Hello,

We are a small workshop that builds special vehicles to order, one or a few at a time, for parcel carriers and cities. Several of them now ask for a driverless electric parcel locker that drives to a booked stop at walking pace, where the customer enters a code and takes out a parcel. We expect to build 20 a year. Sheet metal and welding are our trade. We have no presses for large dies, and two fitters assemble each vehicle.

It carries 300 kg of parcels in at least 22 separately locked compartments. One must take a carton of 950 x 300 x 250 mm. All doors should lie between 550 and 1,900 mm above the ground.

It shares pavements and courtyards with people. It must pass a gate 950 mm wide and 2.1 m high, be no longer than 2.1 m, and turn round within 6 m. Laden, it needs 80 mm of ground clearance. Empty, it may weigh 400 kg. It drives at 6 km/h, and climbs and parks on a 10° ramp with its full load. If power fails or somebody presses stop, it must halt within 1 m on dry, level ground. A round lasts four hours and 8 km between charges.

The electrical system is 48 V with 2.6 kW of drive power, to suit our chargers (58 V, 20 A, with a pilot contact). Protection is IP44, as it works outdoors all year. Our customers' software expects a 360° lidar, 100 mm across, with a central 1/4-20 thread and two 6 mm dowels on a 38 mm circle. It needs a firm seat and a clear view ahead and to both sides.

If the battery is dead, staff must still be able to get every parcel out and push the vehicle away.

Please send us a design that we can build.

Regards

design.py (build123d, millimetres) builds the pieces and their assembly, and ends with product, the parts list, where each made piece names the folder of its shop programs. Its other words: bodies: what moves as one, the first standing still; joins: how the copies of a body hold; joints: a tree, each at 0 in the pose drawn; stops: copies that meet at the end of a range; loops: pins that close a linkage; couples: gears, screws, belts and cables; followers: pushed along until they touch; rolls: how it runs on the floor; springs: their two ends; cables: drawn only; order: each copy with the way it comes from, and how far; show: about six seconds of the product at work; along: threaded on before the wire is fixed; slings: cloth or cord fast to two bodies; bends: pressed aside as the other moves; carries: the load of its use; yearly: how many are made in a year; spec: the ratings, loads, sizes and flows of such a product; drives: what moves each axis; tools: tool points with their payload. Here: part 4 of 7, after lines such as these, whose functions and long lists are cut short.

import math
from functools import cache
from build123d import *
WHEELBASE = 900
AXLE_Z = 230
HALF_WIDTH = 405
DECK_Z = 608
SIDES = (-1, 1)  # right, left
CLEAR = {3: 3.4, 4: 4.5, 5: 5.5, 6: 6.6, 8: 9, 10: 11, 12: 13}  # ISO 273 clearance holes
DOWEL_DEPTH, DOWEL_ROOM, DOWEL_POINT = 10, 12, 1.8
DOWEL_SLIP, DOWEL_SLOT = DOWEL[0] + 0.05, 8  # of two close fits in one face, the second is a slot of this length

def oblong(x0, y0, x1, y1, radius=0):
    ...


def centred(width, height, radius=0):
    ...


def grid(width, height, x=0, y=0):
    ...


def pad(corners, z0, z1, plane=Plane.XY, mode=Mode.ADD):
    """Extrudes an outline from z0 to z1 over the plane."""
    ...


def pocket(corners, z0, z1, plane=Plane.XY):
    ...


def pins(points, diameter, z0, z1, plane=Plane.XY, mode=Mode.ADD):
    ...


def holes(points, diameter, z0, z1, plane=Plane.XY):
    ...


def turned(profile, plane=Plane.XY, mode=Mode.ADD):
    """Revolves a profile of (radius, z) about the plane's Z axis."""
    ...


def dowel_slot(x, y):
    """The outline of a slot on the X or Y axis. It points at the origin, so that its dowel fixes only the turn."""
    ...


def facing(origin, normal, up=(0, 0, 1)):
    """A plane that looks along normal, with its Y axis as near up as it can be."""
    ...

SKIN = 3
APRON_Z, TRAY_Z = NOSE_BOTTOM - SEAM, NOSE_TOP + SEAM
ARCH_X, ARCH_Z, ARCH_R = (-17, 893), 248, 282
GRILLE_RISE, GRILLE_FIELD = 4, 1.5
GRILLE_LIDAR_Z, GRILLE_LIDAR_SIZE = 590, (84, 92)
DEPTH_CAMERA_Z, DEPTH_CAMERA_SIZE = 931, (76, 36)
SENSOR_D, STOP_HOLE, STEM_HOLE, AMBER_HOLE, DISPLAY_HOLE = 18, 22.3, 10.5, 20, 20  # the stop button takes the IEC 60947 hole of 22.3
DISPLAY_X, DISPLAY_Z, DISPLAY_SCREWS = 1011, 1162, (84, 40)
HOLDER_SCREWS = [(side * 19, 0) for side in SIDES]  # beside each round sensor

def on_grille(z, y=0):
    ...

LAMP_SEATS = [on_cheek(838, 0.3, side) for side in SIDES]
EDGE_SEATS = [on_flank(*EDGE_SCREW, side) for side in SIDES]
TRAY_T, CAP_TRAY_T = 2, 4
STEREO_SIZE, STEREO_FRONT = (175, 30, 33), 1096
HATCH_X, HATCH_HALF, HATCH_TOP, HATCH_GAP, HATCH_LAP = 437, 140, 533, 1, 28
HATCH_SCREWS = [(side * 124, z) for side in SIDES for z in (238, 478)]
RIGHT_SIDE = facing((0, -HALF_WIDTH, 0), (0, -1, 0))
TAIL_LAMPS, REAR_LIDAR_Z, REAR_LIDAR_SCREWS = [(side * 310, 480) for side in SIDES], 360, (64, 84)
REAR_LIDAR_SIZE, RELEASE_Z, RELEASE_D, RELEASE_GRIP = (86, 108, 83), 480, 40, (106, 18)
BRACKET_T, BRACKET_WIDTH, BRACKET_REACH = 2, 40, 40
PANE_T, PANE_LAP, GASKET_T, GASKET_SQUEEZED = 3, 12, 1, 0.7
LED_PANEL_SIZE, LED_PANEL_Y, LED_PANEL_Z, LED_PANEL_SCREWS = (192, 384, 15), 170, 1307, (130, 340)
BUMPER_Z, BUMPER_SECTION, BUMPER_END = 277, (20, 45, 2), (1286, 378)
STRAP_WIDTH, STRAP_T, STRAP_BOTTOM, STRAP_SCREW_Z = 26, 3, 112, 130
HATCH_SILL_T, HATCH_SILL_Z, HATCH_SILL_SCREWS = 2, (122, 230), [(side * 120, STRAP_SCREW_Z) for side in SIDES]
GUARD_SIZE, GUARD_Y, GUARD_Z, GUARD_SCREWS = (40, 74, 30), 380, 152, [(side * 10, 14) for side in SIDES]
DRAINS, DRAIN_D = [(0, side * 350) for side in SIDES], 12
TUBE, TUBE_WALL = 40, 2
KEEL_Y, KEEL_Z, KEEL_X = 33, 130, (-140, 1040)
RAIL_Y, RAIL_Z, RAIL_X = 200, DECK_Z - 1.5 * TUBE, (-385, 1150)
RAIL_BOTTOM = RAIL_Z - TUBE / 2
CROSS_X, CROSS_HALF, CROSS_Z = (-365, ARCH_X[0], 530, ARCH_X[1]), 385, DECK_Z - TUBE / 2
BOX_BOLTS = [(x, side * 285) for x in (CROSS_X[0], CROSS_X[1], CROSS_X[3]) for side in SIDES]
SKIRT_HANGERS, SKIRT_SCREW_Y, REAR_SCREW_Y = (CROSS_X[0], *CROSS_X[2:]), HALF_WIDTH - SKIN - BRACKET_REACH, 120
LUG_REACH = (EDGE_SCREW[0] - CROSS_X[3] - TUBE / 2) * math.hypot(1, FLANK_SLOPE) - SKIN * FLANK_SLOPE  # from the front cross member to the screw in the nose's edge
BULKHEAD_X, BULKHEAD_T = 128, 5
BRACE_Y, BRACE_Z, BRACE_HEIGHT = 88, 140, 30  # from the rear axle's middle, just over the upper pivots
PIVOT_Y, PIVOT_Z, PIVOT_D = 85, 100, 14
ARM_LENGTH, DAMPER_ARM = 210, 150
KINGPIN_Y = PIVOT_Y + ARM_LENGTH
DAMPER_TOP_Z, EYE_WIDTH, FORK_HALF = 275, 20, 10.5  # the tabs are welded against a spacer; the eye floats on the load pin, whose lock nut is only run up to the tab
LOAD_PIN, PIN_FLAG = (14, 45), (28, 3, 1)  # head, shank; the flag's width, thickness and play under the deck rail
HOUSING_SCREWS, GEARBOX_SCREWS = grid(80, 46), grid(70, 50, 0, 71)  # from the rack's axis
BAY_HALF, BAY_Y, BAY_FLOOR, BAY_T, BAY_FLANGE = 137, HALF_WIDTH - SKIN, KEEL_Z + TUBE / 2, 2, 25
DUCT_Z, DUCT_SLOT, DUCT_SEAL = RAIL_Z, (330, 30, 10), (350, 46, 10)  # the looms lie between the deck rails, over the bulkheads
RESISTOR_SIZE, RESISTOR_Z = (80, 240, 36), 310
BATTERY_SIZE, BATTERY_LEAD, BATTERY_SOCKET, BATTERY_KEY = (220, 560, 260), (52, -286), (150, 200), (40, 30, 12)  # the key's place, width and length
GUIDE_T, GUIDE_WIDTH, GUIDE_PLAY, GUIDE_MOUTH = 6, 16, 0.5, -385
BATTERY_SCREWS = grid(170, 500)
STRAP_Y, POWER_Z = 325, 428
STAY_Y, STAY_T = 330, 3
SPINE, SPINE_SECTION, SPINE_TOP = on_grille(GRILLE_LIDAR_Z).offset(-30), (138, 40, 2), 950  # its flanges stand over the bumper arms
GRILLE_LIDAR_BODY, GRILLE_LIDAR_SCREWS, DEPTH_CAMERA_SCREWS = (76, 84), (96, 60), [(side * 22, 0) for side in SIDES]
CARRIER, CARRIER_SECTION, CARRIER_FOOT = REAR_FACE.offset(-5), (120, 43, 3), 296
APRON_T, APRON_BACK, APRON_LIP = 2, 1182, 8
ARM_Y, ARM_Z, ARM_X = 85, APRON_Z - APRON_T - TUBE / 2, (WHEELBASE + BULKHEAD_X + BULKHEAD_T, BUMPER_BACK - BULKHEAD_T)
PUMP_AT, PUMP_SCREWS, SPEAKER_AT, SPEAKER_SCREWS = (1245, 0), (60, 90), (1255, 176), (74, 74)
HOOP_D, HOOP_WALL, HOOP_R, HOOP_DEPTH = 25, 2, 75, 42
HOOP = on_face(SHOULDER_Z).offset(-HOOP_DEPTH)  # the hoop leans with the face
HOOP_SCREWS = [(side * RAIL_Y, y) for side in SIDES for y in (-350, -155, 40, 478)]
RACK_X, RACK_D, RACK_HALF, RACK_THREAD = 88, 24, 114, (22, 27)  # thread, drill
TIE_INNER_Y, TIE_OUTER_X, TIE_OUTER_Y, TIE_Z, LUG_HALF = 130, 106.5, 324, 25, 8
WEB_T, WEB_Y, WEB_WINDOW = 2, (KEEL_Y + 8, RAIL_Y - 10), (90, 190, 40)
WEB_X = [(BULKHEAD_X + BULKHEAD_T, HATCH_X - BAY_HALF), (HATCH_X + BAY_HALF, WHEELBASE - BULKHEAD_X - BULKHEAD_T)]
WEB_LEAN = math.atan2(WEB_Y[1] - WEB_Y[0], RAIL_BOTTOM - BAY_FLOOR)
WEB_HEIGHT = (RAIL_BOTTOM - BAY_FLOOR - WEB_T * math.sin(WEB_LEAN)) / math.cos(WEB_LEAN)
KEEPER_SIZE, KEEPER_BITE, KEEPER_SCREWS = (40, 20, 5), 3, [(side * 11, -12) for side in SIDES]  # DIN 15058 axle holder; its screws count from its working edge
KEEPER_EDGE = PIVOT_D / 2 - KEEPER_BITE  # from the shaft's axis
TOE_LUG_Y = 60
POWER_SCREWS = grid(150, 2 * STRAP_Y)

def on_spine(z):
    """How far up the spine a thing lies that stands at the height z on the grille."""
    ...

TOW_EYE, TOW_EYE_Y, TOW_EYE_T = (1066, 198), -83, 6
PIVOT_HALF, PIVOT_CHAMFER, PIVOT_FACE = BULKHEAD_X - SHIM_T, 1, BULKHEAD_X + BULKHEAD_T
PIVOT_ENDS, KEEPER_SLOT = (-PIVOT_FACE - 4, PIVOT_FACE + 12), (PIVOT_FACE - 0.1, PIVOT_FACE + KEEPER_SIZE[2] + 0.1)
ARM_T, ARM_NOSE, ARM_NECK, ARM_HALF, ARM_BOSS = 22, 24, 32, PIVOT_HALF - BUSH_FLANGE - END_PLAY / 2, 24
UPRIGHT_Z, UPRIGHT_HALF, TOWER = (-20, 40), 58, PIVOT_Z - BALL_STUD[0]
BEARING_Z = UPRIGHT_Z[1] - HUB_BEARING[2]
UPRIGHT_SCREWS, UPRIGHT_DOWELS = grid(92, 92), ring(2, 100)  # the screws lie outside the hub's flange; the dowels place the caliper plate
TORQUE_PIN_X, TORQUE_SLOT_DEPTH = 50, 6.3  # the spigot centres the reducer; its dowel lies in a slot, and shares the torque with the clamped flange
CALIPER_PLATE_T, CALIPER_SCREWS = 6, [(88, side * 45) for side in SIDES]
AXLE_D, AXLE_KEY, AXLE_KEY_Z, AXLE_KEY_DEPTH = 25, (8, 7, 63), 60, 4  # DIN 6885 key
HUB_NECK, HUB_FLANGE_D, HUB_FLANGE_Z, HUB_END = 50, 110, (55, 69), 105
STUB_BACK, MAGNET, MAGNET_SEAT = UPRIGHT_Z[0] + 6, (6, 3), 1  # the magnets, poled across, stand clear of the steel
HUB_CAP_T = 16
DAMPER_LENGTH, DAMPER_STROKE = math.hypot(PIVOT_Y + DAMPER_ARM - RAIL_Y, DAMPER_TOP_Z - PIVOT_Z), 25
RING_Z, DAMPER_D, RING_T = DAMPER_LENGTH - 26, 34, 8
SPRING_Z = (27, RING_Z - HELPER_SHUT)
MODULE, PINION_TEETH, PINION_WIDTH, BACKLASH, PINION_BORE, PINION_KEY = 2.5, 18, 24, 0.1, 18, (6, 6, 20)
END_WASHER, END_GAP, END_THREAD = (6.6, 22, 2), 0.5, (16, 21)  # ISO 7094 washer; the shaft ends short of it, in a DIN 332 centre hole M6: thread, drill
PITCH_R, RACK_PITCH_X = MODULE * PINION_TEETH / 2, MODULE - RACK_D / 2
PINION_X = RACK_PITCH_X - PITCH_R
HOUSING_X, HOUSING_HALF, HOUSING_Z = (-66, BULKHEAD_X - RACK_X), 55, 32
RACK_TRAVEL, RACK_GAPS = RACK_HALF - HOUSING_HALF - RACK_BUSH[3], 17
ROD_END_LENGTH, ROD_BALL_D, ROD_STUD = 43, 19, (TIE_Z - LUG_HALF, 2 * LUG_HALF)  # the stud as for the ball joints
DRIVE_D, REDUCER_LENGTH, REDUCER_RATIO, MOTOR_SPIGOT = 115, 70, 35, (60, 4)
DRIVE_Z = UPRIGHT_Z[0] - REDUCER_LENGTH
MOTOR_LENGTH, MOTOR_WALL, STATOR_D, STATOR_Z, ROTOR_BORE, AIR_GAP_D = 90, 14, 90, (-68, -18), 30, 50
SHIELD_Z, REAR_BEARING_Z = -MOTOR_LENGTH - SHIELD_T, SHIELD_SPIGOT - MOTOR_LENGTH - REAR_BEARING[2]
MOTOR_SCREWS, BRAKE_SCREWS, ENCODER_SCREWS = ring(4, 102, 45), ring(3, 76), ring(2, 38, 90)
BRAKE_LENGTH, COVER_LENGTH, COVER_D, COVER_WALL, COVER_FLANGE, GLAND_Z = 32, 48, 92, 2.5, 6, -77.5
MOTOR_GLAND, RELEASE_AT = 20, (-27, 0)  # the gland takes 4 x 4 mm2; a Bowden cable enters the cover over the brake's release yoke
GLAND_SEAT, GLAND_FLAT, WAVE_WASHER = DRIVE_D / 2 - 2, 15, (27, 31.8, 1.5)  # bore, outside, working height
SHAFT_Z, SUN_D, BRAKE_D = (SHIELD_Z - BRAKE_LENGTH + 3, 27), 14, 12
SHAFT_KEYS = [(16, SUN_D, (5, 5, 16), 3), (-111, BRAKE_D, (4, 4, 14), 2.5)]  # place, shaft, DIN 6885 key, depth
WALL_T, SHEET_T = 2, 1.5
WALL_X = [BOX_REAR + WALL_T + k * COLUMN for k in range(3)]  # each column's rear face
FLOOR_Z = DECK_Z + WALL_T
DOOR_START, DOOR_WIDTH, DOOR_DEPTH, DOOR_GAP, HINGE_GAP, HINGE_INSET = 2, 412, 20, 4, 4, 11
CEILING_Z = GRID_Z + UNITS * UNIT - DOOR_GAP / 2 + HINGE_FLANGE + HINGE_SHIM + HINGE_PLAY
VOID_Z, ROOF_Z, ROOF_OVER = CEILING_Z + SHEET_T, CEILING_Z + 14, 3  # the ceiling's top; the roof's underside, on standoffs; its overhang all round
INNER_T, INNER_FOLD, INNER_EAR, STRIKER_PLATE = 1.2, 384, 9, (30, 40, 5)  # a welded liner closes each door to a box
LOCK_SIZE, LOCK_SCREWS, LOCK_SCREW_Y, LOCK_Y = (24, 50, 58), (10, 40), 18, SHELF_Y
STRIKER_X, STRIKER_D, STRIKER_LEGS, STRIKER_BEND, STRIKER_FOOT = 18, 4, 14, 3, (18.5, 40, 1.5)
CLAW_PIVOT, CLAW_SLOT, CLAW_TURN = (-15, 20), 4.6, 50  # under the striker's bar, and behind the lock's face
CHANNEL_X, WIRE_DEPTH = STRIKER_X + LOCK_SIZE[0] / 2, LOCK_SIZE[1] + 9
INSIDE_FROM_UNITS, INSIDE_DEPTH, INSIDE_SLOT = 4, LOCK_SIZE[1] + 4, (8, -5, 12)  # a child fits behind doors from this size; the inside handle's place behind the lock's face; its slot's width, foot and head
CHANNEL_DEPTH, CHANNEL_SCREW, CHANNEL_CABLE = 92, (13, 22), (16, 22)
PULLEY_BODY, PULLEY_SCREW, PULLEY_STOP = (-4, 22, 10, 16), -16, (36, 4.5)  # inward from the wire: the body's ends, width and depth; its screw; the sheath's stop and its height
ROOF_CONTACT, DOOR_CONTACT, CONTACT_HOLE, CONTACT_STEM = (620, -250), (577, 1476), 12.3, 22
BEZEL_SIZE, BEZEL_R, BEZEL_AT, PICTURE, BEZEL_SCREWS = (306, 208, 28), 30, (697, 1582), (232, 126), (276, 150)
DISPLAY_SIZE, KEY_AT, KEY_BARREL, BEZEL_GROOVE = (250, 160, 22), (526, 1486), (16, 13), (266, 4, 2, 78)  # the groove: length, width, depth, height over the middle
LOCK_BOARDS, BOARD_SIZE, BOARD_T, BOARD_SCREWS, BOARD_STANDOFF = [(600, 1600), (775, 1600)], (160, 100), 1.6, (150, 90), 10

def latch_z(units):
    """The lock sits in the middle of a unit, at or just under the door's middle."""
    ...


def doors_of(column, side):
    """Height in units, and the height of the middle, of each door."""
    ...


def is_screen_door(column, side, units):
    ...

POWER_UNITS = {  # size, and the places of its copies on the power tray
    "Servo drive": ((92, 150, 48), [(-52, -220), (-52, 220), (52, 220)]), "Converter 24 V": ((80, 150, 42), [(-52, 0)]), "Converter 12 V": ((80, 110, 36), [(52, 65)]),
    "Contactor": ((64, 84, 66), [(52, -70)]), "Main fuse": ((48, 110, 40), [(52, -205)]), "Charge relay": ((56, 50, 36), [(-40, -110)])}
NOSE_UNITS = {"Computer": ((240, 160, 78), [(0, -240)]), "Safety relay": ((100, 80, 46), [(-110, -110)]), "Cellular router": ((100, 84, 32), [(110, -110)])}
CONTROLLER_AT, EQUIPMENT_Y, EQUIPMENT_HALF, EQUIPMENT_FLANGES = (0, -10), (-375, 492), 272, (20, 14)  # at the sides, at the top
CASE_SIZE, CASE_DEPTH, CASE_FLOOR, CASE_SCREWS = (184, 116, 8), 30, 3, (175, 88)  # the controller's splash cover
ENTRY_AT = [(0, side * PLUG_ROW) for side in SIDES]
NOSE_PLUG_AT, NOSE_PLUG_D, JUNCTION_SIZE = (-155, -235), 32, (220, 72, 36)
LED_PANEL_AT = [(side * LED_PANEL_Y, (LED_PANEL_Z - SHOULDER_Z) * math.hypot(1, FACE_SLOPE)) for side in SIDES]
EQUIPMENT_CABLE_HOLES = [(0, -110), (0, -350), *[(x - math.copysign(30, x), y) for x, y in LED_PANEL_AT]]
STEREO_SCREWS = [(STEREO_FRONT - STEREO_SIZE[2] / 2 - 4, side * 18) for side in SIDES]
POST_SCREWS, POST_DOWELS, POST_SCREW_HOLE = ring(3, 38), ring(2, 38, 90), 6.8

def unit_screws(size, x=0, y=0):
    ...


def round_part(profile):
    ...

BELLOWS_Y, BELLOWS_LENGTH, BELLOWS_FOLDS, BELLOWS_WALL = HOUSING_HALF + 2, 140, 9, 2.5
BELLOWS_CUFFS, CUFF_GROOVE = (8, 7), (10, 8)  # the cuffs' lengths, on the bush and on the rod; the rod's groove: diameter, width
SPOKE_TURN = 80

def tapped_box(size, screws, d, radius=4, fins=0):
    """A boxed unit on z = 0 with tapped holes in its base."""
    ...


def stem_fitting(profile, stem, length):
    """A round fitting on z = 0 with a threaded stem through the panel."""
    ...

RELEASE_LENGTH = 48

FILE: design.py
def make_brake_release():
    """Its key opens both stop channels and frees the handle, which draws both Bowden cables while it is held against its spring; its stroke isn't drawn"""
    boss = stem_fitting([(RELEASE_D / 2, 0), (RELEASE_D / 2, 30, 4), (7, 30), (7, 28), (0, 28)], 22, RELEASE_LENGTH)
    with BuildPart() as release:
        add(boss)
        pad(centred(*RELEASE_GRIP, 8), 12, 26)
    return release.part


def make_marker_lamp():
    return stem_fitting([(17, 0), (17, 18, 12), (0, 18)], AMBER_HOLE, 18)


def make_isolator():
    """Its body lies behind the panel, and its neck and key come through."""
    return round_part([(0, -45), (23, -45), (23, -SKIN), (11, -SKIN), (11, 10), (8, 10), (8, 14), (10.5, 14), (10.5, 26, 2), (0, 26)])

def make_charge_socket():
    return stem_fitting([(17, 0), (17, 8), (12, 8), (12, 22, 3), (0, 22)], 22, 30)


LAMP_STEM, LAMP_LENGTH, LAMP_D = 36, 80, 100
LAMP_AXIS = Plane((0, 0, LAMP_STEM), x_dir=(0, 1, 0), z_dir=(math.sqrt(1 - LAMP_SEATS[1].z_dir.X ** 2), 0, LAMP_SEATS[1].z_dir.X))


def make_headlamp():
    """A chrome bullet that looks ahead from a stem square to the cheek."""
    with BuildPart() as lamp:
        turned([(0, -6), (14, -3, 20), (LAMP_D / 2 - 1, 40, 70), (LAMP_D / 2 - 1, LAMP_LENGTH - 8), (LAMP_D / 2 + 1, LAMP_LENGTH - 8), (LAMP_D / 2 + 1, LAMP_LENGTH), (0, LAMP_LENGTH)], LAMP_AXIS)
        turned([(0, -16), (5, -16), (5, 0), (10, 0), (10, 5), (7, 8), (7, LAMP_STEM + 4), (0, LAMP_STEM + 4)])
    return lamp.part


def make_headlamp_lens():
    with BuildPart() as lens:
        turned([(0, LAMP_LENGTH), (LAMP_D / 2 - 3, LAMP_LENGTH), (LAMP_D / 2 - 3, LAMP_LENGTH + 3), (24, LAMP_LENGTH + 11, 60), (0, LAMP_LENGTH + 11)], LAMP_AXIS)
    return lens.part


def window_rim(size, body, proud):
    """Lines a routed window, whose outer edge lies on z = 0, and leaves 1 round the sensor."""
    with BuildPart() as rim:
        pad(centred(size[0] + 8, size[1] + 8, 6), 0, proud)
        pad(centred(*size, 5), -SKIN, 0)
        pocket(centred(body[0] + 2, body[1] + 2, 4), -SKIN, proud)
    return rim.part


def slab(corners, z0, z1):
    with BuildPart() as part:
        pad(corners, z0, z1)
    return part.part


GRILLE_PANE, SPINE_GAP = oblong(-29, -20, 29, 36, 3), (on_grille(GRILLE_LIDAR_Z).origin - SPINE.origin).length
GRILLE_LIDAR_Z0, GRILLE_LIDAR_FACE, DEPTH_CAMERA_BODY = -38, SPINE_GAP + GRILLE_FIELD + 4, (68, 28, SPINE_GAP + 5)


def make_grille_lidar():
    """Its flange lies on the spine at z = 0."""
    with BuildPart() as lidar:
        pad(centred(*GRILLE_LIDAR_BODY, 3), GRILLE_LIDAR_Z0, GRILLE_LIDAR_FACE)
        pad(centred(GRILLE_LIDAR_SCREWS[0] + 14, GRILLE_LIDAR_BODY[1], 5), 0, 8)
        pocket(GRILLE_PANE, GRILLE_LIDAR_FACE - 2, GRILLE_LIDAR_FACE)
        holes(grid(*GRILLE_LIDAR_SCREWS), 5, 0, 8)
    return lidar.part


def make_depth_camera():
    box = tapped_box(DEPTH_CAMERA_BODY, DEPTH_CAMERA_SCREWS, 4, 3)
    with BuildPart() as camera:
        add(box)
        pocket(centred(58, 16, 7), DEPTH_CAMERA_BODY[2] - 2, DEPTH_CAMERA_BODY[2])
    return camera.part


def make_flank_display():
    with BuildPart() as display:
        pad(centred(104, 60, 4), 0, 6)
        pocket(centred(56, 34, 2), 5, 6)
        pins([(0, 0)], DISPLAY_HOLE, -16, 0)
        holes(grid(*DISPLAY_SCREWS), CLEAR[4], 0, 6)
    return display.part


def make_stereo_camera():
    width, height, depth = STEREO_SIZE
    with BuildPart() as camera:
        pad(oblong(-width / 2, 0, width / 2, height, height / 2 - 0.5), -depth, 0, Plane.YZ)
        holes([(side * 60, height / 2) for side in SIDES], 18, -2, 0, Plane.YZ)
        holes([(x - STEREO_FRONT, y) for x, y in STEREO_SCREWS], 3, 0, 8)
    return camera.part


LIDAR_BASE, LIDAR_LID = 17, (89, 93)


def make_lidar_base():
    with BuildPart() as base:
        turned([(3.175, 0), (50, 0), (50, LIDAR_BASE), (0, LIDAR_BASE), (0, 11), (3.175, 11)])  # 1/4-20 UNC
        holes(POST_DOWELS[:1], DOWEL_SLIP, 0, 8)
        pocket(dowel_slot(*POST_DOWELS[1]), 0, 8)
    return base.part


def make_rear_lidar():
    box = tapped_box(REAR_LIDAR_SIZE, grid(*REAR_LIDAR_SCREWS), 5, 10)
    with BuildPart() as lidar:
        add(box)
        pocket(centred(58, 56, 3), REAR_LIDAR_SIZE[2] - 2, REAR_LIDAR_SIZE[2])
    return lidar.part


# ---------------------------------------------------------------- where each copy goes, in the order of assembly
UP, DOWN, AHEAD, ASTERN = Vector(0, 0, 1), Vector(0, 0, -1), Vector(1, 0, 0), Vector(-1, 0, 0)
PLACES, BODIES, JOINS, ORDER = {}, {"chassis": []}, [], []
JOINTS, LOOPS, STOPS, COUPLES, FOLLOWERS, SPRINGS, DRIVES, BENDS, SLINGS = [], [], [], [], [], [], [], [], []


def across(side):
    return Vector(0, side, 0)


def listed(vector):
    return [round(v, 4) for v in vector]


def aim(point, z, x=None):
    return Plane(point, x_dir=x, z_dir=z).location


def on(plane, points, z=0.0, flip=False):
    """Places on a plane; flipped ones look into it."""
    return [plane.location * Pos(x, y, z) * Rot(180 * flip, 0, 0) for x, y in points]


def copy(piece, place, body="chassis", join=()):
    """Notes one copy with its body and joins, given as (other copy, kind), and gives its name."""
    PLACES.setdefault(piece, []).append(place)
    name = f"{piece}-{len(PLACES[piece])}"
    BODIES.setdefault(body, []).append(name)
    JOINS.extend([name, other, kind] for other, kind in join)
    return name


def step(steps, names, way, travel=0, **more):
    """way: the side that they come from or, without travel, a list of moves outward."""
    steps.append({"put": names, **({"from": listed(way), "travel": travel} if travel else {"path": [listed(move) for move in way]}), **more})
    return names


def put(steps, piece, place, way, travel=0, body="chassis", join=()):
    return step(steps, [copy(piece, place, body, join)], way, travel)[0]


def drive_in(steps, piece, places, travel, body="chassis", join=(), then=()):
    """Screws, nuts and bushes, which come along their own axes. then: the further moves outward, where they can't come straight from outside."""
    ways, names = {}, [copy(piece, place, body, join) for place in places]
    for name, place in zip(names, places):
        ways.setdefault(tuple(listed(place.z_axis.direction)), []).append(name)
    for way, together in ways.items():
        step(steps, together, *([[Vector(way) * travel, *then]] if then else [way, travel]))
    return names


def screws(steps, kind, d, length, places, body="chassis", then=()):
    """Screws in tapped holes go in with medium thread-locker."""
    return drive_in(steps, f"{kind} screw M{d}x{length}", places, length + 4, body, then=then)


def bench(steps, name, inner, way, travel=0, **more):
    steps.append({"group": name, "steps": inner})
    step(steps, ["@" + name], way, travel, **more)


def joint(name, kind, base, moves, at, axis, **more):
    JOINTS.append({"name": name, "type": kind, "on": base, "moves": moves, "at": listed(at), "axis": listed(axis), **more})


class Corner:
    """One wheel's axes: x toward the nearer end of the vehicle, y outward, z up, from the middle of its axle."""

    def __init__(self, front, side):
        self.front, self.side, self.ahead = front, side, 1 if front else -1
        self.name = f"{'front' if front else 'rear'} {'left' if side > 0 else 'right'}"
        self.fore, self.out = AHEAD * self.ahead, across(side)
        self.hub = Plane(self.at(0, KINGPIN_Y, 0), x_dir=self.fore, z_dir=self.out)
        self.crown = Plane(self.hub.origin, x_dir=UP, z_dir=self.out)
        self.spokes = Plane(self.hub.origin, x_dir=AHEAD.rotate(Axis.Y, -SPOKE_TURN), z_dir=self.out)
        self.motor = Plane(self.hub.origin, x_dir=-self.fore, z_dir=self.out).offset(DRIVE_Z)

    def at(self, x, y, z):
        return Vector(WHEELBASE * self.front + self.ahead * x, self.side * y, AXLE_Z + z)

    def body(self, part):
        return f"{self.name} {part}"


CORNERS = [Corner(front, side) for front in (True, False) for side in SIDES]


def welded(*names):
    return [(name, "weld") for name in names]


def from_under_deck(x, side):
    """The way out from under a cross member's end: astern, or through hatch or wheel arch."""
    return [ASTERN * 80] if x == CROSS_X[0] else [DOWN * 64, across(side) * 80]


def build_frame():
    """MIG-welded in a jig, then coated as one, with the stainless tray and the tow eye masked."""
    keels = step(ORDER, [copy("Keel rail", Pos(KEEL_X[0], side * KEEL_Y, KEEL_Z)) for side in SIDES], UP, 50)
    tray = put(ORDER, "Battery tray", Pos(HATCH_X, 0, BAY_FLOOR), UP, 60, join=welded(*keels))
    guides = [put(ORDER, "Battery guide", aim((HATCH_X + end * (BATTERY_SIZE[0] / 2 + GUIDE_PLAY), 0, BAY_FLOOR + BAY_T + GUIDE_T / 2), UP * end, AHEAD * end), UP, 20, join=welded(tray)) for end in SIDES]
    put(ORDER, "Battery stop", Pos(HATCH_X, BATTERY_SIZE[1] / 2, BAY_FLOOR + BAY_T), UP, 20, join=welded(tray, *guides))
    bulkheads = [put(ORDER, "Bulkhead", aim((axle + end * BULKHEAD_X, 0, AXLE_Z), AHEAD * end, across(end)), UP, 60, join=welded(*keels)) for axle in (0, WHEELBASE) for end in SIDES]
    walls = [put(ORDER, "Bay wall", aim((HATCH_X + end * BAY_HALF, 0, 0), ASTERN * end, across(-end)), UP, 60, join=welded(*keels, tray)) for end in SIDES]
    straps = [put(ORDER, "Bay strap", Pos(HATCH_X, side * STRAP_Y, POWER_Z), UP, 200, join=welded(*walls)) for side in SIDES]
    steps, toe = [], Vector(-RACK_X, 0, AXLE_Z + TIE_Z)
    bar = put(steps, "Toe bar", Pos(toe), UP, 10)
    for side in SIDES:
        put(steps, "Toe lug", aim(toe + across(side) * TOE_LUG_Y, across(1), ASTERN), across(side), 70, join=welded(bar, bulkheads[0]))
    bench(ORDER, "toe bar", steps, UP, 320)
    for side in SIDES:
        put(ORDER, "Bulkhead brace", aim((0, side * BRACE_Y, AXLE_Z + BRACE_Z), across(-1), AHEAD), UP, 200, join=welded(*bulkheads[:2]))
    rails = [put(ORDER, "Deck rail", Pos(RAIL_X[0], side * RAIL_Y, RAIL_Z), AHEAD, 1450, join=welded(*bulkheads, *walls)) for side in SIDES]
    for corner in CORNERS:
        up = UP * math.cos(WEB_LEAN) + corner.out * math.sin(WEB_LEAN)
        inward, middle = up.cross(AHEAD) * -corner.side, Vector(sum(WEB_X[corner.front]) / 2, corner.side * WEB_Y[0], BAY_FLOOR) + up * WEB_HEIGHT / 2
        put(ORDER, "Front web" if corner.front else "Rear web", aim(middle, inward, AHEAD), corner.out, 380,
            join=welded(bulkheads[1 + corner.front], walls[corner.front], keels[corner.side > 0], rails[corner.side > 0]))
        for end in SIDES:
            put(ORDER, "Damper tab", aim(corner.at(0, RAIL_Y, DAMPER_TOP_Z) + AHEAD * end * FORK_HALF, AHEAD * end, across(end)), corner.out, 60, join=welded(rails[corner.side > 0]))
    members = [put(ORDER, "Cross member", Pos(x, -CROSS_HALF, CROSS_Z) * Rot(0, 0, 90), UP, 50, join=welded(*rails)) for x in CROSS_X]
    step(ORDER, [copy("Crush sleeve", Pos(x, y, DECK_Z - TUBE), join=welded(members[CROSS_X.index(x)])) for x, y in BOX_BOLTS], UP, 50)
    put(ORDER, "Rear carrier", CARRIER.location, ASTERN, 60, join=welded(members[0]))
    for side, rail in zip(SIDES, rails):
        put(ORDER, "Tail leg", aim((CROSS_X[0], side * RAIL_Y, RAIL_BOTTOM), AHEAD, DOWN), ASTERN, 60, join=welded(rail))
    put(ORDER, "Tow eye", aim((0, TOW_EYE_Y, 0), across(-1), AHEAD), AHEAD, 40, join=welded(bulkheads[3]))
    arms = [put(ORDER, "Bumper arm", Pos(ARM_X[0], side * ARM_Y, ARM_Z), AHEAD, 40, join=welded(bulkheads[3])) for side in SIDES]
    for side, arm, rail in zip(SIDES, arms, rails):
        put(ORDER, "Bumper hanger", aim((RAIL_X[1] + BULKHEAD_T * (side < 0), 0, 0), AHEAD * side, across(side)), AHEAD, 260, join=welded(arm, rail))
    put(ORDER, "Bumper plate", aim((ARM_X[1], 0, BUMPER_Z), AHEAD, across(1)), AHEAD, 40, join=welded(*arms))
    apron = put(ORDER, "Apron", Pos(0, 0, APRON_Z), UP, 40, join=welded(*arms))
    put(ORDER, "Sensor spine", SPINE.location, UP, 40, join=welded(apron))
    for side, lug in zip(SIDES, EDGE_SEATS):
        out, rear, front = across(side), *(Vector(x, 0, DECK_Z - TUBE) for x in ARCH_X)
        shell = put(ORDER, "Arch liner", aim(rear, UP, AHEAD * side), out, 200, join=welded(members[1], walls[0]))
        put(ORDER, "Liner stay", aim(out * STAY_Y, across(-1), AHEAD), out, 100, join=welded(members[0], shell))
        put(ORDER, "Left front liner" if side > 0 else "Right front liner", Pos(front), out, 200, join=welded(members[3], walls[1], apron))
        back = lug.x_dir * side
        seat = lug.origin - lug.z_dir * SKIN
        corner = seat + back * (CROSS_X[3] + TUBE / 2 - seat.X) / back.X
        angle = put(ORDER, "Nose lug", aim(corner, -lug.z_dir, back), AHEAD, 40, join=welded(members[3]))
        drive_in(ORDER, "Clinch nut M5", [aim(corner - back * LUG_REACH - lug.z_dir * BRACKET_T, -lug.z_dir)], 8, join=[(angle, "press")])
    hoop = put(ORDER, "Hoop", HOOP.location, UP, 60, join=welded(*rails))
    drive_in(ORDER, "Rivet nut M6", on(HOOP, HOOP_SCREWS, HOOP_D / 2), 20, join=[(hoop, "press")])
    for side in SIDES:
        for x, y in [*[(x, SKIRT_SCREW_Y) for x in SKIRT_HANGERS], (CROSS_X[0], REAR_SCREW_Y)]:
            drive_in(ORDER, "Rivet nut M6", on(Plane.XY, [(x, side * y)], DECK_Z - TUBE, flip=True), 20, join=[(members[CROSS_X.index(x)], "press")], then=from_under_deck(x, side))
    for wall, end in zip(walls, SIDES):
        places = [aim((HATCH_X + x, side * (BAY_Y - BAY_T), z), across(-side)) for side in SIDES for x, z in HATCH_SCREWS if x * end > 0]
        drive_in(ORDER, "Clinch nut M5", places, 8, join=[(wall, "press")])
    drive_in(ORDER, "Hard clinch nut M6", [aim((HATCH_X, side * (BAY_Y - BAY_T), STRAP_SCREW_Z), across(-side)) for side in SIDES], 8, join=[(tray, "press")])
    drive_in(ORDER, "Hard clinch nut M5", [aim((HATCH_X + x, side * (BAY_Y - BAY_T), z), across(-side)) for side in SIDES for x, z in HATCH_SILL_SCREWS], 8, join=[(tray, "press")])
    drive_in(ORDER, "Drain valve", on(Plane((HATCH_X, 0, BAY_FLOOR)), DRAINS, flip=True), 10, join=[(tray, "glue")])
    for strap, side in zip(straps, SIDES):
        drive_in(ORDER, "Clinch nut M6", on(Plane.XY, [(HATCH_X + x, y) for x, y in POWER_SCREWS if y * side > 0], POWER_Z - BULKHEAD_T, flip=True), 8, join=[(strap, "press")])


RACK, RACK_BUSHES = Plane((WHEELBASE + RACK_X, 0, AXLE_Z + TIE_Z)), []


def build_steering():
    unit, gear, pinion_at = [], [], RACK.location * Pos(PINION_X, 0, 0) * Rot(0, 0, 180)  # the keyway looks away from the rack
    housing = put(unit, "Rack housing", RACK.location, UP, 10)
    RACK_BUSHES.extend(drive_in(unit, "Rack bush", [aim(RACK.origin + across(side) * HOUSING_HALF, across(side), AHEAD) for side in SIDES], 30, join=[(housing, "press")]))
    rack = put(unit, "Rack", RACK.location, across(1), 210, "rack")
    case, output = step(gear, [copy("Steering gear", RACK.location), copy("Steering output", pinion_at, "pinion")], UP, 10)
    put(gear, "Key 6x6x20", pinion_at * Pos(PINION_BORE / 2 - 3.5, 0, 0), ASTERN, 10, "pinion")
    pinion = put(gear, "Pinion", pinion_at, DOWN, 30, "pinion")  # it slides onto the key by hand, and the end screw draws it against the shoulder
    face = Plane(pinion_at).offset(-PINION_WIDTH / 2)
    drive_in(gear, "End washer", on(face, [(0, 0)], flip=True), 10, "pinion")
    screws(gear, "Cap", 6, 16, on(face, [(0, 0)], -END_WASHER[2], flip=True), "pinion")
    bench(unit, "steering gear", gear, UP, 60)
    bench(ORDER, "steering unit", unit, across(-1), 520)
    outside = Plane.YZ.shift_origin((0, 0, RACK.origin.Z)).offset(WHEELBASE + BULKHEAD_X + BULKHEAD_T)
    screws(ORDER, "Cap", 8, 20, on(outside, HOUSING_SCREWS))
    screws(ORDER, "Cap", 6, 16, on(outside, GEARBOX_SCREWS))
    turn = round(math.degrees(RACK_TRAVEL / PITCH_R), 2)
    joint("steering", "slide", "chassis", "rack", RACK.origin, across(1), range=[-RACK_TRAVEL, RACK_TRAVEL])
    joint("steering pinion", "hinge", "chassis", "pinion", pinion_at.position, UP, range=[-turn, turn])
    COUPLES.append({"follows": "steering", "drive": "steering pinion", "ratio": math.radians(PITCH_R), "between": [rack, pinion]})
    DRIVES.append({"joint": "steering pinion", "by": [case, output], "rated": 47, "peak": 94, "speed": 360})


def bearing(steps, name, place, fixed, turning, way, travel, seat=None, shaft=None):
    rings = [copy(f"{name} outer ring", place, fixed, [(seat, "press")] * bool(seat)), copy(f"{name} inner ring", place, turning, [(shaft, "press")] * bool(shaft))]
    return step(steps, rings, way, travel)


def axle_key(steps, corner):
    put(steps, "Key 8x7x63", corner.spokes.location * Pos(AXLE_D / 2 - AXLE_KEY_DEPTH, 0, AXLE_KEY_Z), corner.spokes.x_dir, 10, corner.body("wheel"))


def build_drive(corner, steps):
    """Reducer, frameless motor, brake and encoder of one rear wheel."""
    fixed, wheel, spins, motor, out = corner.body("upright"), corner.body("wheel"), corner.body("rotor"), corner.motor, corner.out
    drive, can, shaft_steps, at = [], [], [], corner.motor.location
    case, output, sun = step(drive, [copy("Reducer case", at, fixed), copy("Reducer output", corner.spokes.location, wheel), copy("Reducer input", at, spins)], out, 10)
    drive_in(drive, "Dowel 6x16", on(motor, [(-TORQUE_PIN_X, 0)], REDUCER_LENGTH - DOWEL_DEPTH), 15, fixed, [(case, "press")])
    axle_key(drive, corner)
    housing = put(can, "Motor housing", at, out, 10, fixed)
    drive_in(can, "Cable gland M20", [aim(motor.from_local_coords((GLAND_SEAT, 0, GLAND_Z)), motor.x_dir, motor.y_dir)], 10, fixed)
    stator = put(can, "Stator", at, -out, 80, fixed, [(housing, "glue")])
    shaft = put(shaft_steps, "Rotor shaft", at, out, 10, spins)
    rotor = put(shaft_steps, "Rotor", at, -out, 115, spins, [(shaft, "glue")])
    bearing(shaft_steps, "Bearing 6003", at * Pos(0, 0, -MOTOR_WALL), fixed, spins, out, 45, shaft=shaft)
    bearing(shaft_steps, "Bearing 6002", at * Pos(0, 0, REAR_BEARING_Z), fixed, spins, -out, 45, shaft=shaft)
    put(shaft_steps, "Magnet", at * Pos(0, 0, SHAFT_Z[0] + MAGNET_SEAT - MAGNET[1]), -out, 6, spins, [(shaft, "glue")])
    for z, diameter, size, depth in SHAFT_KEYS:
        put(shaft_steps, "Key {}x{}x{}".format(*size), at * Pos(diameter / 2 - depth, 0, z), motor.x_dir, 8, spins)
    bench(can, corner.body("rotor shaft"), shaft_steps, -out, 125)
    put(can, "Wave washer", at * Pos(0, 0, REAR_BEARING_Z - WAVE_WASHER[2]), -out, 40, fixed)
    put(can, "End shield", at, -out, 40, fixed)
    step(can, [copy("Motor brake", at, fixed), copy("Motor brake disc", at, spins)], -out, 35)
    screws(can, "Cap", 4, 40, on(motor, BRAKE_SCREWS, SHIELD_Z - BRAKE_LENGTH, flip=True), fixed)
    put(can, "Motor encoder", at * Pos(0, 0, SHIELD_Z - BRAKE_LENGTH - 6), -out, 10, fixed)
    screws(can, "Cap", 3, 12, on(motor, ENCODER_SCREWS, SHIELD_Z - BRAKE_LENGTH - 6, flip=True), fixed)
    bench(drive, corner.body("motor"), can, -out, 35)
    put(drive, "Brake cover", at, -out, 45, fixed)
    screws(drive, "Cap", 5, 120, on(motor, MOTOR_SCREWS, SHIELD_Z - COVER_FLANGE, flip=True), fixed)
    drive_in(drive, "Cable gland M16", on(motor, [(0, 0)], SHIELD_Z - COVER_LENGTH, flip=True), 10, fixed)
    drive_in(drive, "Cable adjuster", on(motor, [RELEASE_AT], SHIELD_Z - COVER_LENGTH, flip=True), 10, fixed)
    bench(steps, corner.body("drive"), drive, -out, 145)
    joint(spins, "hinge", fixed, spins, motor.origin, across(1))
    COUPLES.append({"follows": spins, "drive": wheel, "ratio": REDUCER_RATIO, "between": [sun, output], "unit": True})
    # 5 Nm and, as the servo drive limits it, 6.1 Nm, through 35:1 at 94%. The load pins weigh both axles, and the drives ramp up in 0.8 s to no more than a quarter of that weight.
    # The spring brakes give 1.5 kN: they stop and hold it laden on 10 degrees, and stay under the 1.7 kN at which it would rear with only the rear column full.
    # It reverses at 0.5 m/s at most, and doesn't start with under 1.3 kN on the front axle, reckoned for level ground.
    # Only from a standstill against a kerb is more let through, and the inertial sensor cuts that off at 2 degrees of pitch.
    DRIVES.append({"joint": wheel, "by": [stator, rotor], "rated": 164, "peak": 200, "speed": 420, "brake": True})


def build_upright(corner, steps):
    """The hub is pressed in while the bearing's inner ring can still be backed."""
    fixed, wheel, out = corner.body("upright"), corner.body("wheel"), corner.out
    upright = put(steps, "Upright", corner.hub.location, out, 10, fixed)
    _, inner = bearing(steps, "Hub bearing", corner.hub.location * Pos(0, 0, BEARING_Z), fixed, wheel, out, 40, seat=upright)
    drive_in(steps, "Dowel 6x16", on(corner.hub, UPRIGHT_DOWELS, UPRIGHT_Z[1] - DOWEL_DEPTH), 15, fixed, [(upright, "press")])
    put(steps, "Caliper plate", corner.crown.location * Pos(0, 0, UPRIGHT_Z[1]), out, 20, fixed)
    put(steps, "Hub", corner.spokes.location, out, 50, wheel, [(inner, "press")])
    if corner.front:
        group = []
        stub = put(group, "Stub axle", corner.spokes.location, out, 10, wheel)
        axle_key(group, corner)
        bench(steps, stub, group, -out, 145)
        put(steps, "Magnet", corner.hub.location * Pos(0, 0, STUB_BACK + MAGNET_SEAT - MAGNET[1]), -out, 14, wheel, [(stub, "glue")])
        put(steps, "Hub cap", corner.hub.location * Pos(0, 0, UPRIGHT_Z[0]), -out, 10, fixed)
        drive_in(steps, "Wheel speed sensor", on(corner.hub, [(0, 0)], UPRIGHT_Z[0] - HUB_CAP_T, flip=True), 25, fixed)
    else:
        build_drive(corner, steps)
    screws(steps, "Cap", 8, 80, on(corner.hub, UPRIGHT_SCREWS, UPRIGHT_Z[1] + CALIPER_PLATE_T), fixed)
    drive_in(steps, "Axle nut", on(corner.spokes, [(0, 0)], HUB_END), 20, wheel)
    step(steps, [copy("Brake disc", corner.spokes.location * Pos(0, 0, HUB_FLANGE_Z[1]), wheel), copy("Caliper", corner.crown.location, fixed)], out, 80)
    screws(steps, "Cap", 8, 16, on(corner.crown, CALIPER_SCREWS, UPRIGHT_Z[1], flip=True), fixed)


def sealed_joint(name, place, socket, ball, stud, join=()):
    """The three parts of a bought ball joint; the stud leans in its boot."""
    parts = [copy(socket[0], place, socket[1], join), copy(f"{name} ball", ball, stud), copy(f"{name} boot", place, socket[1])]
    BENDS.append(parts[:0:-1])
    return parts


def build_wishbone(corner, level, steps):
    """level: 1 above the axle, -1 below, where the same arm is turned over."""
    body, group, centre = corner.body("upper wishbone" if level > 0 else "lower wishbone"), [], corner.at(0, KINGPIN_Y, level * PIVOT_Z)
    place, pivot = aim(centre, UP * level, corner.out), corner.at(0, PIVOT_Y, level * PIVOT_Z)
    arm = put(group, "Wishbone", place, UP, 10, body)
    step(group, sealed_joint("Ball joint", place, ("Ball joint ring", body), place, corner.body("upright"), [(arm, "press")]), DOWN * level, 30)
    drive_in(group, "Pivot bush", [aim(pivot + corner.fore * end * ARM_HALF, corner.fore * end) for end in SIDES], 25, body, [(arm, "press")])
    bench(steps, body, group, UP * level, 40)
    return body, centre, pivot


def arm_angle(stroke):
    """The wishbones' angle at which the damper is longer by stroke."""
    reach, rise = RAIL_Y - PIVOT_Y, DAMPER_TOP_Z - PIVOT_Z
    span = math.hypot(reach, rise)
    return round(math.degrees(math.atan2(rise, reach) - math.acos((span ** 2 + DAMPER_ARM ** 2 - (DAMPER_LENGTH + stroke) ** 2) / (2 * span * DAMPER_ARM))), 2)


def through_bolt(steps, corner, centre, half, bolt, length, body, then=()):
    drive_in(steps, bolt, [aim(centre + corner.fore * half, corner.fore, UP)], length + 4, body, then=then)
    drive_in(steps, "Lock nut M8", [aim(centre - corner.fore * half, -corner.fore)], 16, body, then=then)


def build_pivot(corner, level, pivot):
    """The shaft goes in from the vehicle's end, through bulkheads, shims and bushes."""
    step(ORDER, [copy("Pivot shim", aim(pivot + corner.fore * end * PIVOT_HALF, corner.fore * end)) for end in SIDES], corner.out, 340)
    put(ORDER, "Pivot shaft", aim(pivot, corner.fore, DOWN * level), corner.fore, PIVOT_FACE - PIVOT_ENDS[0] + 5)
    seat = facing(pivot + corner.fore * PIVOT_FACE + DOWN * level * KEEPER_EDGE, corner.fore, UP * level)
    put(ORDER, "Pivot keeper", seat.location, corner.out, 340)
    screws(ORDER, "Cap", 6, 12, on(seat, KEEPER_SCREWS, KEEPER_SIZE[2]))


def build_tie_rod(corner, inboard, inner, outer):
    tie, out, way, steps = corner.body("tie rod"), corner.out, (outer - inner).normalized(), []
    socket, rod = step(steps, [copy("Tie rod socket", aim(inner, out, AHEAD), inboard), copy("Tie rod", aim(inner, way, UP), tie)], UP, 10)
    if corner.front:
        bush, boot = RACK_BUSHES[corner.side > 0], []
        bellows = put(boot, "Bellows", aim(corner.at(RACK_X, BELLOWS_Y, TIE_Z), out, AHEAD), UP, 10, join=[(bush, "press")])
        put(boot, "Ear clamp", aim(corner.at(RACK_X, BELLOWS_Y + BELLOWS_CUFFS[0] / 2, TIE_Z), out, DOWN), -out, 15, join=[(bellows, "clamp")])
        bench(steps, corner.body("bellows"), boot, [out * 65, way * 195])  # the clamp rides on open, and is pinched shut on the bush
        BENDS.extend([[bellows, rod], [bellows, socket]])  # its small cuff goes with the rod; it is drawn at rest
        STOPS.append({"joint": "steering", "at": -corner.side * RACK_TRAVEL, "between": [socket, bush]})
    put(steps, "Thin nut M10", aim(outer - way * ROD_END_LENGTH, -way), way, 25, tie)
    step(steps, sealed_joint("Rod end", aim(outer, UP, -way), ("Rod end", tie), Pos(outer), corner.body("upright")), way, 20)
    bench(ORDER, tie, steps, out, 380)


def build_corner(corner):
    """Upright, arms and damper go in as one, and rise onto the tie rod's stud."""
    out, upright, tie, tube, rod = corner.out, *map(corner.body, ("upright", "tie rod", "damper", "damper rod"))
    inboard, inner, outer = "rack" if corner.front else "chassis", corner.at(RACK_X, TIE_INNER_Y, TIE_Z), corner.at(TIE_OUTER_X, TIE_OUTER_Y, TIE_Z)
    build_tie_rod(corner, inboard, inner, outer)
    low, high, whole, steps = corner.at(0, PIVOT_Y + DAMPER_ARM, PIVOT_Z), corner.at(0, RAIL_Y, DAMPER_TOP_Z), [], []
    build_upright(corner, whole)
    lower, foot, lower_pivot = build_wishbone(corner, -1, whole)
    upper, head, upper_pivot = build_wishbone(corner, 1, whole)
    strut = Plane(low, x_dir=AHEAD, z_dir=high - low)
    damper = step(steps, [copy("Damper tube", strut.location, tube), copy("Damper rod", strut.location, rod)], UP, 10)
    spring = put(steps, "Coil spring" if corner.front else "Rear coil spring", strut.location * Pos(0, 0, SPRING_Z[0]), strut.z_dir, 175, tube)
    put(steps, "Helper spring", strut.location * Pos(0, 0, SPRING_Z[1]), strut.z_dir, 60, tube)
    put(steps, "Preload ring", strut.location * Pos(0, 0, RING_Z), strut.z_dir, 45, tube)
    bench(whole, tube, steps, UP, 60)
    through_bolt(whole, corner, low, ARM_NECK, "Cap screw M8x80", 80, upper)
    bench(ORDER, corner.body("corner"), whole, [DOWN * 22, out * 420])
    build_pivot(corner, -1, lower_pivot)
    build_pivot(corner, 1, upper_pivot)
    through_bolt(ORDER, corner, high, FORK_HALF + BULKHEAD_T, "Load pin", LOAD_PIN[1], "chassis", [DOWN * 20 + out * 220])
    swing, travel = AHEAD * corner.side, [arm_angle(DAMPER_STROKE), arm_angle(-DAMPER_STROKE)]
    joint(upper, "hinge", "chassis", upper, upper_pivot, swing, range=travel)
    joint(lower, "hinge", "chassis", lower, lower_pivot, swing)
    joint(upright, "ball", upper, upright, head, UP)
    joint(tie, "ball", inboard, tie, inner, (outer - inner).normalized())
    joint(tube, "hinge", "chassis", tube, high, swing)
    joint(rod, "slide", tube, rod, low, strut.z_dir, range=[-DAMPER_STROKE, DAMPER_STROKE])
    joint(corner.body("wheel"), "hinge", upright, corner.body("wheel"), corner.hub.origin, across(1))
    LOOPS.extend([{"between": [lower, upright], "at": listed(foot), "axis": listed(UP), "type": "ball"}, {"between": [tie, upright], "at": listed(outer), "axis": listed(UP), "type": "ball"},
                  {"between": [rod, upper], "at": listed(low), "axis": listed(swing)}])
    STOPS.extend({"joint": upper, "at": angle, "between": damper} for angle in travel)
    SPRINGS.append({"copy": spring, "from": [rod, listed(strut.from_local_coords((0, 0, SPRING_Z[0])))], "to": [tube, listed(strut.from_local_coords((0, 0, SPRING_Z[1])))]})


def boxed_units(steps, units, plane):
    for name, (size, places) in units.items():
        drive_in(steps, name, on(plane, places, TRAY_T), 20)
        screws(steps, "Button", 5, 10, on(plane, [p for at in places for p in unit_screws(size, *at)], flip=True))


def panel_fitting(steps, piece, seat, nut_name, thickness=SKIN, travel=35, then=()):
    """A fitting whose stem goes through a panel, with its nut behind. The seal that it is sold with isn't drawn"""
    drive_in(steps, piece, [seat.location], travel)
    drive_in(steps, nut_name, on(seat, [(0, 0)], -thickness, flip=True), travel, then=then)


def round_sensor(steps, seat, thickness=SKIN):
    """It is screwed into a holder that two screws keep behind the panel."""
    drive_in(steps, "Sensor holder", on(seat, [(0, 0)], -thickness, flip=True), 20)
    screws(steps, "Button", 3, 8, on(seat, HOLDER_SCREWS))
    drive_in(steps, "Round sensor", [seat.location], 35)


def mount_board(steps, piece, plane, panel, travel):
    """plane: the far face of the sheet that the standoffs are pressed into."""
    drive_in(steps, "Standoff M3x10", on(plane, grid(*BOARD_SCREWS)), travel, join=[(panel, "press")])
    drive_in(steps, piece, on(plane, [(0, 0)], BOARD_STANDOFF), travel)
    drive_in(steps, "Button screw M3x8", on(plane, grid(*BOARD_SCREWS), BOARD_STANDOFF + BOARD_T), travel)


POWER = Plane((HATCH_X, 0, POWER_Z))
EQUIPMENT = HOOP.offset(HOOP_D / 2)
APRON = Plane.XY.offset(APRON_Z)


BAY_FACES = [facing((HATCH_X + end * BAY_HALF, 0, 0), AHEAD * end) for end in SIDES]
DEPTH_CAMERA_AT = (0, on_spine(DEPTH_CAMERA_Z))


def build_sensors():
    """What the vehicle steers by stands on the frame; the covers only pass round it."""
    drive_in(ORDER, "Rear lidar", on(CARRIER, [(0, REAR_LIDAR_Z)]), 20)
    screws(ORDER, "Button", 5, 10, on(CARRIER, grid(*REAR_LIDAR_SCREWS, 0, REAR_LIDAR_Z), -CARRIER_SECTION[2], flip=True))
    panel_fitting(ORDER, "Brake release", Plane(on(CARRIER, [(0, RELEASE_Z)])[0]), "Panel nut M22", CARRIER_SECTION[2], RELEASE_LENGTH + 5)
    step(ORDER, [copy("Grille lidar", SPINE.location), copy("Grille lidar pane", SPINE.location)], SPINE.z_dir, 120)
    screws(ORDER, "Button", 5, 10, on(SPINE, grid(*GRILLE_LIDAR_SCREWS), -SPINE_SECTION[2], flip=True), then=[ASTERN * 70, UP * 480])
    drive_in(ORDER, "Depth camera", on(SPINE, [DEPTH_CAMERA_AT]), 20)
    screws(ORDER, "Button", 4, 10, on(SPINE, [(x, DEPTH_CAMERA_AT[1]) for x, _ in DEPTH_CAMERA_SCREWS], -SPINE_SECTION[2], flip=True))

def build_electrics():
    for k, face in enumerate(BAY_FACES):
        put(ORDER, "Brake resistor", face.location * Pos(0, RESISTOR_Z, 0), UP, 440)
        screws(ORDER, "Button", 5, 10, on(face, unit_screws(RESISTOR_SIZE, 0, RESISTOR_Z), -BAY_T, flip=True), then=[UP * 440])
        put(ORDER, ("Rear duct seal", "Front duct seal")[k], aim(face.origin + UP * DUCT_Z, AHEAD, across(1)) * Pos(0, 0, (k - 1) * DUCT_SEAL[2]), UP, 100, join=[(f"Bay wall-{k + 1}", "glue")])
        for side in SIDES:
            seat = Plane(on(face, [(side * GUARD_Y, GUARD_Z)])[0])
            put(ORDER, "Corner guard", seat.location, DOWN, 90)
            screws(ORDER, "Button", 5, 10, on(seat, GUARD_SCREWS, -BAY_T, flip=True), then=[UP * 480])
    steps = []
    tray = put(steps, "Power tray", POWER.location, UP, 10)
    drive_in(steps, "Small grommet", on(POWER, [BATTERY_LEAD]), 10, join=[(tray, "snap")])
    boxed_units(steps, POWER_UNITS, POWER)
    bench(ORDER, "power tray", steps, [UP * 5, across(-1) * 780])
    for side in SIDES:
        screws(ORDER, "Cap", 6, 12, on(POWER, [(x, y) for x, y in POWER_SCREWS if y * side > 0], TRAY_T), then=[UP * 100 + across(side) * 10])
    put(ORDER, "Battery", Pos(HATCH_X, 0, BAY_FLOOR + BAY_T), across(-1), 720)
    screws(ORDER, "Cap", 8, 16, on(Plane((HATCH_X, 0, BAY_FLOOR)), BATTERY_SCREWS, flip=True))
    put(ORDER, "Brake pump", Pos(*PUMP_AT, APRON_Z), [UP * 30, ASTERN * 40, UP * 700])
    screws(ORDER, "Cap", 6, 12, on(APRON, grid(*PUMP_SCREWS, *PUMP_AT), -APRON_T, flip=True))
    put(ORDER, "Loudspeaker", Pos(*SPEAKER_AT, APRON_Z), UP, 30)
    screws(ORDER, "Button", 4, 10, on(APRON, grid(*SPEAKER_SCREWS, *SPEAKER_AT), -APRON_T, flip=True))
    steps = []
    plate = put(steps, "Equipment plate", EQUIPMENT.location, UP, 10)
    drive_in(steps, "Grommet", on(EQUIPMENT, EQUIPMENT_CABLE_HOLES[:2]), 10, join=[(plate, "snap")])
    panel_fitting(steps, "Nose plug", Plane(on(EQUIPMENT, [NOSE_PLUG_AT], TRAY_T)[0]), "Panel nut M32", TRAY_T)
    boxed_units(steps, NOSE_UNITS, EQUIPMENT)
    drive_in(steps, "LED panel", on(EQUIPMENT, LED_PANEL_AT, TRAY_T), 20)
    screws(steps, "Button", 4, 10, on(EQUIPMENT, [p for at in LED_PANEL_AT for p in grid(*LED_PANEL_SCREWS, *at)], flip=True))
    mount_board(steps, "Controller board", Plane(on(EQUIPMENT, [CONTROLLER_AT], TRAY_T, flip=True)[0]), plate, 20)
    bench(ORDER, "equipment plate", steps, [EQUIPMENT.z_dir * 30, EQUIPMENT.y_dir * 950])
    screws(ORDER, "Button", 6, 12, on(EQUIPMENT, HOOP_SCREWS, TRAY_T))
    # The controller's leads are threaded through the cover and plugged now, while the locker is still off; then cover and entries are shut.
    case = Plane(on(EQUIPMENT, [CONTROLLER_AT], flip=True)[0])
    drive_in(ORDER, "Cover gasket", [case.location], 30)
    cover, = drive_in(ORDER, "Controller cover", on(case, [(0, 0)], GASKET_SQUEEZED), 30)
    screws(ORDER, "Button", 4, 10, on(EQUIPMENT, grid(*CASE_SCREWS, *CONTROLLER_AT), TRAY_T))
    drive_in(ORDER, "Cable entry", on(case, ENTRY_AT, GASKET_SQUEEZED + CASE_DEPTH), 10, join=[(cover, "snap")])


DOOR_NAMES = {1: "Letter door", 2: "Small door", 3: "Medium door", 4: "Large door", 7: "Tall door", 8.5: "Half door", 17: "Full door"}
LOCK_PLACES = []


def door_plane(column, side, z):
    """The left side's doors are the right side's, turned over."""
    return Plane((WALL_X[column] + DOOR_START, side * HALF_WIDTH, z), x_dir=AHEAD, z_dir=across(-side))


def on_channel(column, side, x, depth):
    """On its top tab, with x inward."""
    return Plane((WALL_X[column] + x, side * (LOCK_Y - depth), VOID_Z), x_dir=across(-side), z_dir=UP)


def build_locks(steps, column, side):
    """The channel, with its locks, loom and release wire, is let down through the ceiling. All locks stand the same way up."""
    group, locks, x = [], {}, WALL_X[column]
    web = Plane((x + CHANNEL_X, side * LOCK_Y, (FLOOR_Z + CEILING_Z) / 2), x_dir=across(-side), z_dir=ASTERN)
    channel = put(group, f"{'Left' if side > 0 else 'Right'} {'front ' * (column == 2)}lock channel", web.location, UP, 10)
    foot, head = Vector(x + CHANNEL_SCREW[0], side * (LOCK_Y - CHANNEL_SCREW[1]), FLOOR_Z), on_channel(column, side, STRIKER_X, WIRE_DEPTH)
    drive_in(group, "Clinch nut M4", [Pos(foot + UP * SHEET_T), *on(head, [(PULLEY_SCREW, 0)], -SHEET_T, flip=True)], 6, join=[(channel, "press")], then=[ASTERN * 40])
    drive_in(group, "Loom grommet", on(on_channel(column, side, *CHANNEL_CABLE), [(0, 0)], -SHEET_T), 20, join=[(channel, "snap")])
    drive_in(group, "Corner pulley", [head.location], 25)
    screws(group, "Button", 4, 8, on(head, [(PULLEY_SCREW, 0)], 2))
    for k, (units, z) in enumerate(doors_of(column, side)):
        if not is_screen_door(column, side, units):
            name, seat = f"{'left' if side > 0 else 'right'} lock {column + 1}.{k + 1}", facing((x + STRIKER_X, side * LOCK_Y, z + latch_z(units)), across(-side))
            case, claw = step(group, [copy("Lock", seat.location), copy("Lock bolt", seat.location, name)], ASTERN, 35)
            LOCK_PLACES.append((column, side, seat))
            joint(name, "hinge", "chassis", name, seat.from_local_coords((0, *CLAW_PIVOT)), -seat.x_dir, range=[0, CLAW_TURN], holds_by=[case, claw])  # its pawl holds the claw shut
            locks[k] = (name, case, claw, seat)
    screws(group, "Button", 4, 8, [aim(seat.from_local_coords((0, LOCK_SCREW_Y, depth)) + AHEAD * (LOCK_SIZE[0] / 2 + SHEET_T), AHEAD) for *_, seat in locks.values() for depth in LOCK_SCREWS])
    bench(steps, f"locks {column + 1} {'left' if side > 0 else 'right'}", group, UP, CEILING_Z - FLOOR_Z + 30)
    screws(steps, "Button", 4, 8, [aim(foot - UP * WALL_T, DOWN)])
    for k, (units, _) in enumerate(doors_of(column, side)):
        if k in locks and units >= INSIDE_FROM_UNITS:
            _, case, _, seat = locks[k]
            lever = facing(seat.from_local_coords((0, 0, INSIDE_DEPTH)), AHEAD)
            drive_in(steps, "Inside release", [lever.location], 40, join=[(case, "snap")], then=[across(side) * 150])
    return locks


KEY_SEAT = Plane(on(RIGHT_SIDE, [KEY_AT])[0])


def build_screen(group, body, liner):
    """The touchscreen, and the key lock that opens the way to boards and release bar without any power."""
    front = Plane(on(RIGHT_SIDE, [BEZEL_AT], GASKET_SQUEEZED)[0])
    drive_in(group, "Screen gasket", on(RIGHT_SIDE, [BEZEL_AT]), 10, body)
    put(group, "Touchscreen", front.location, front.z_dir, 20, body)
    put(group, "Bezel", front.location, front.z_dir, 35, body)
    drive_in(group, "Button screw M4x12", on(front, grid(*BEZEL_SCREWS), -SHEET_T - GASKET_SQUEEZED, flip=True), 40, body)
    drive_in(group, "Loom grommet", on(RIGHT_SIDE, [BEZEL_AT], INNER_T - DOOR_DEPTH, flip=True), 10, body, [(liner, "snap")])
    parts = step(group, [copy("Cam lock", KEY_SEAT.location, body), copy("Cam lock plug", KEY_SEAT.location, "key lock")], KEY_SEAT.z_dir, 40)
    drive_in(group, "Panel nut M16", on(KEY_SEAT, [(0, 0)], -SHEET_T, flip=True), 35, body)
    drive_in(group, "Contact magnet", on(RIGHT_SIDE, [DOOR_CONTACT], -DOOR_DEPTH, flip=True), 10, body, [(liner, "glue")])
    return parts
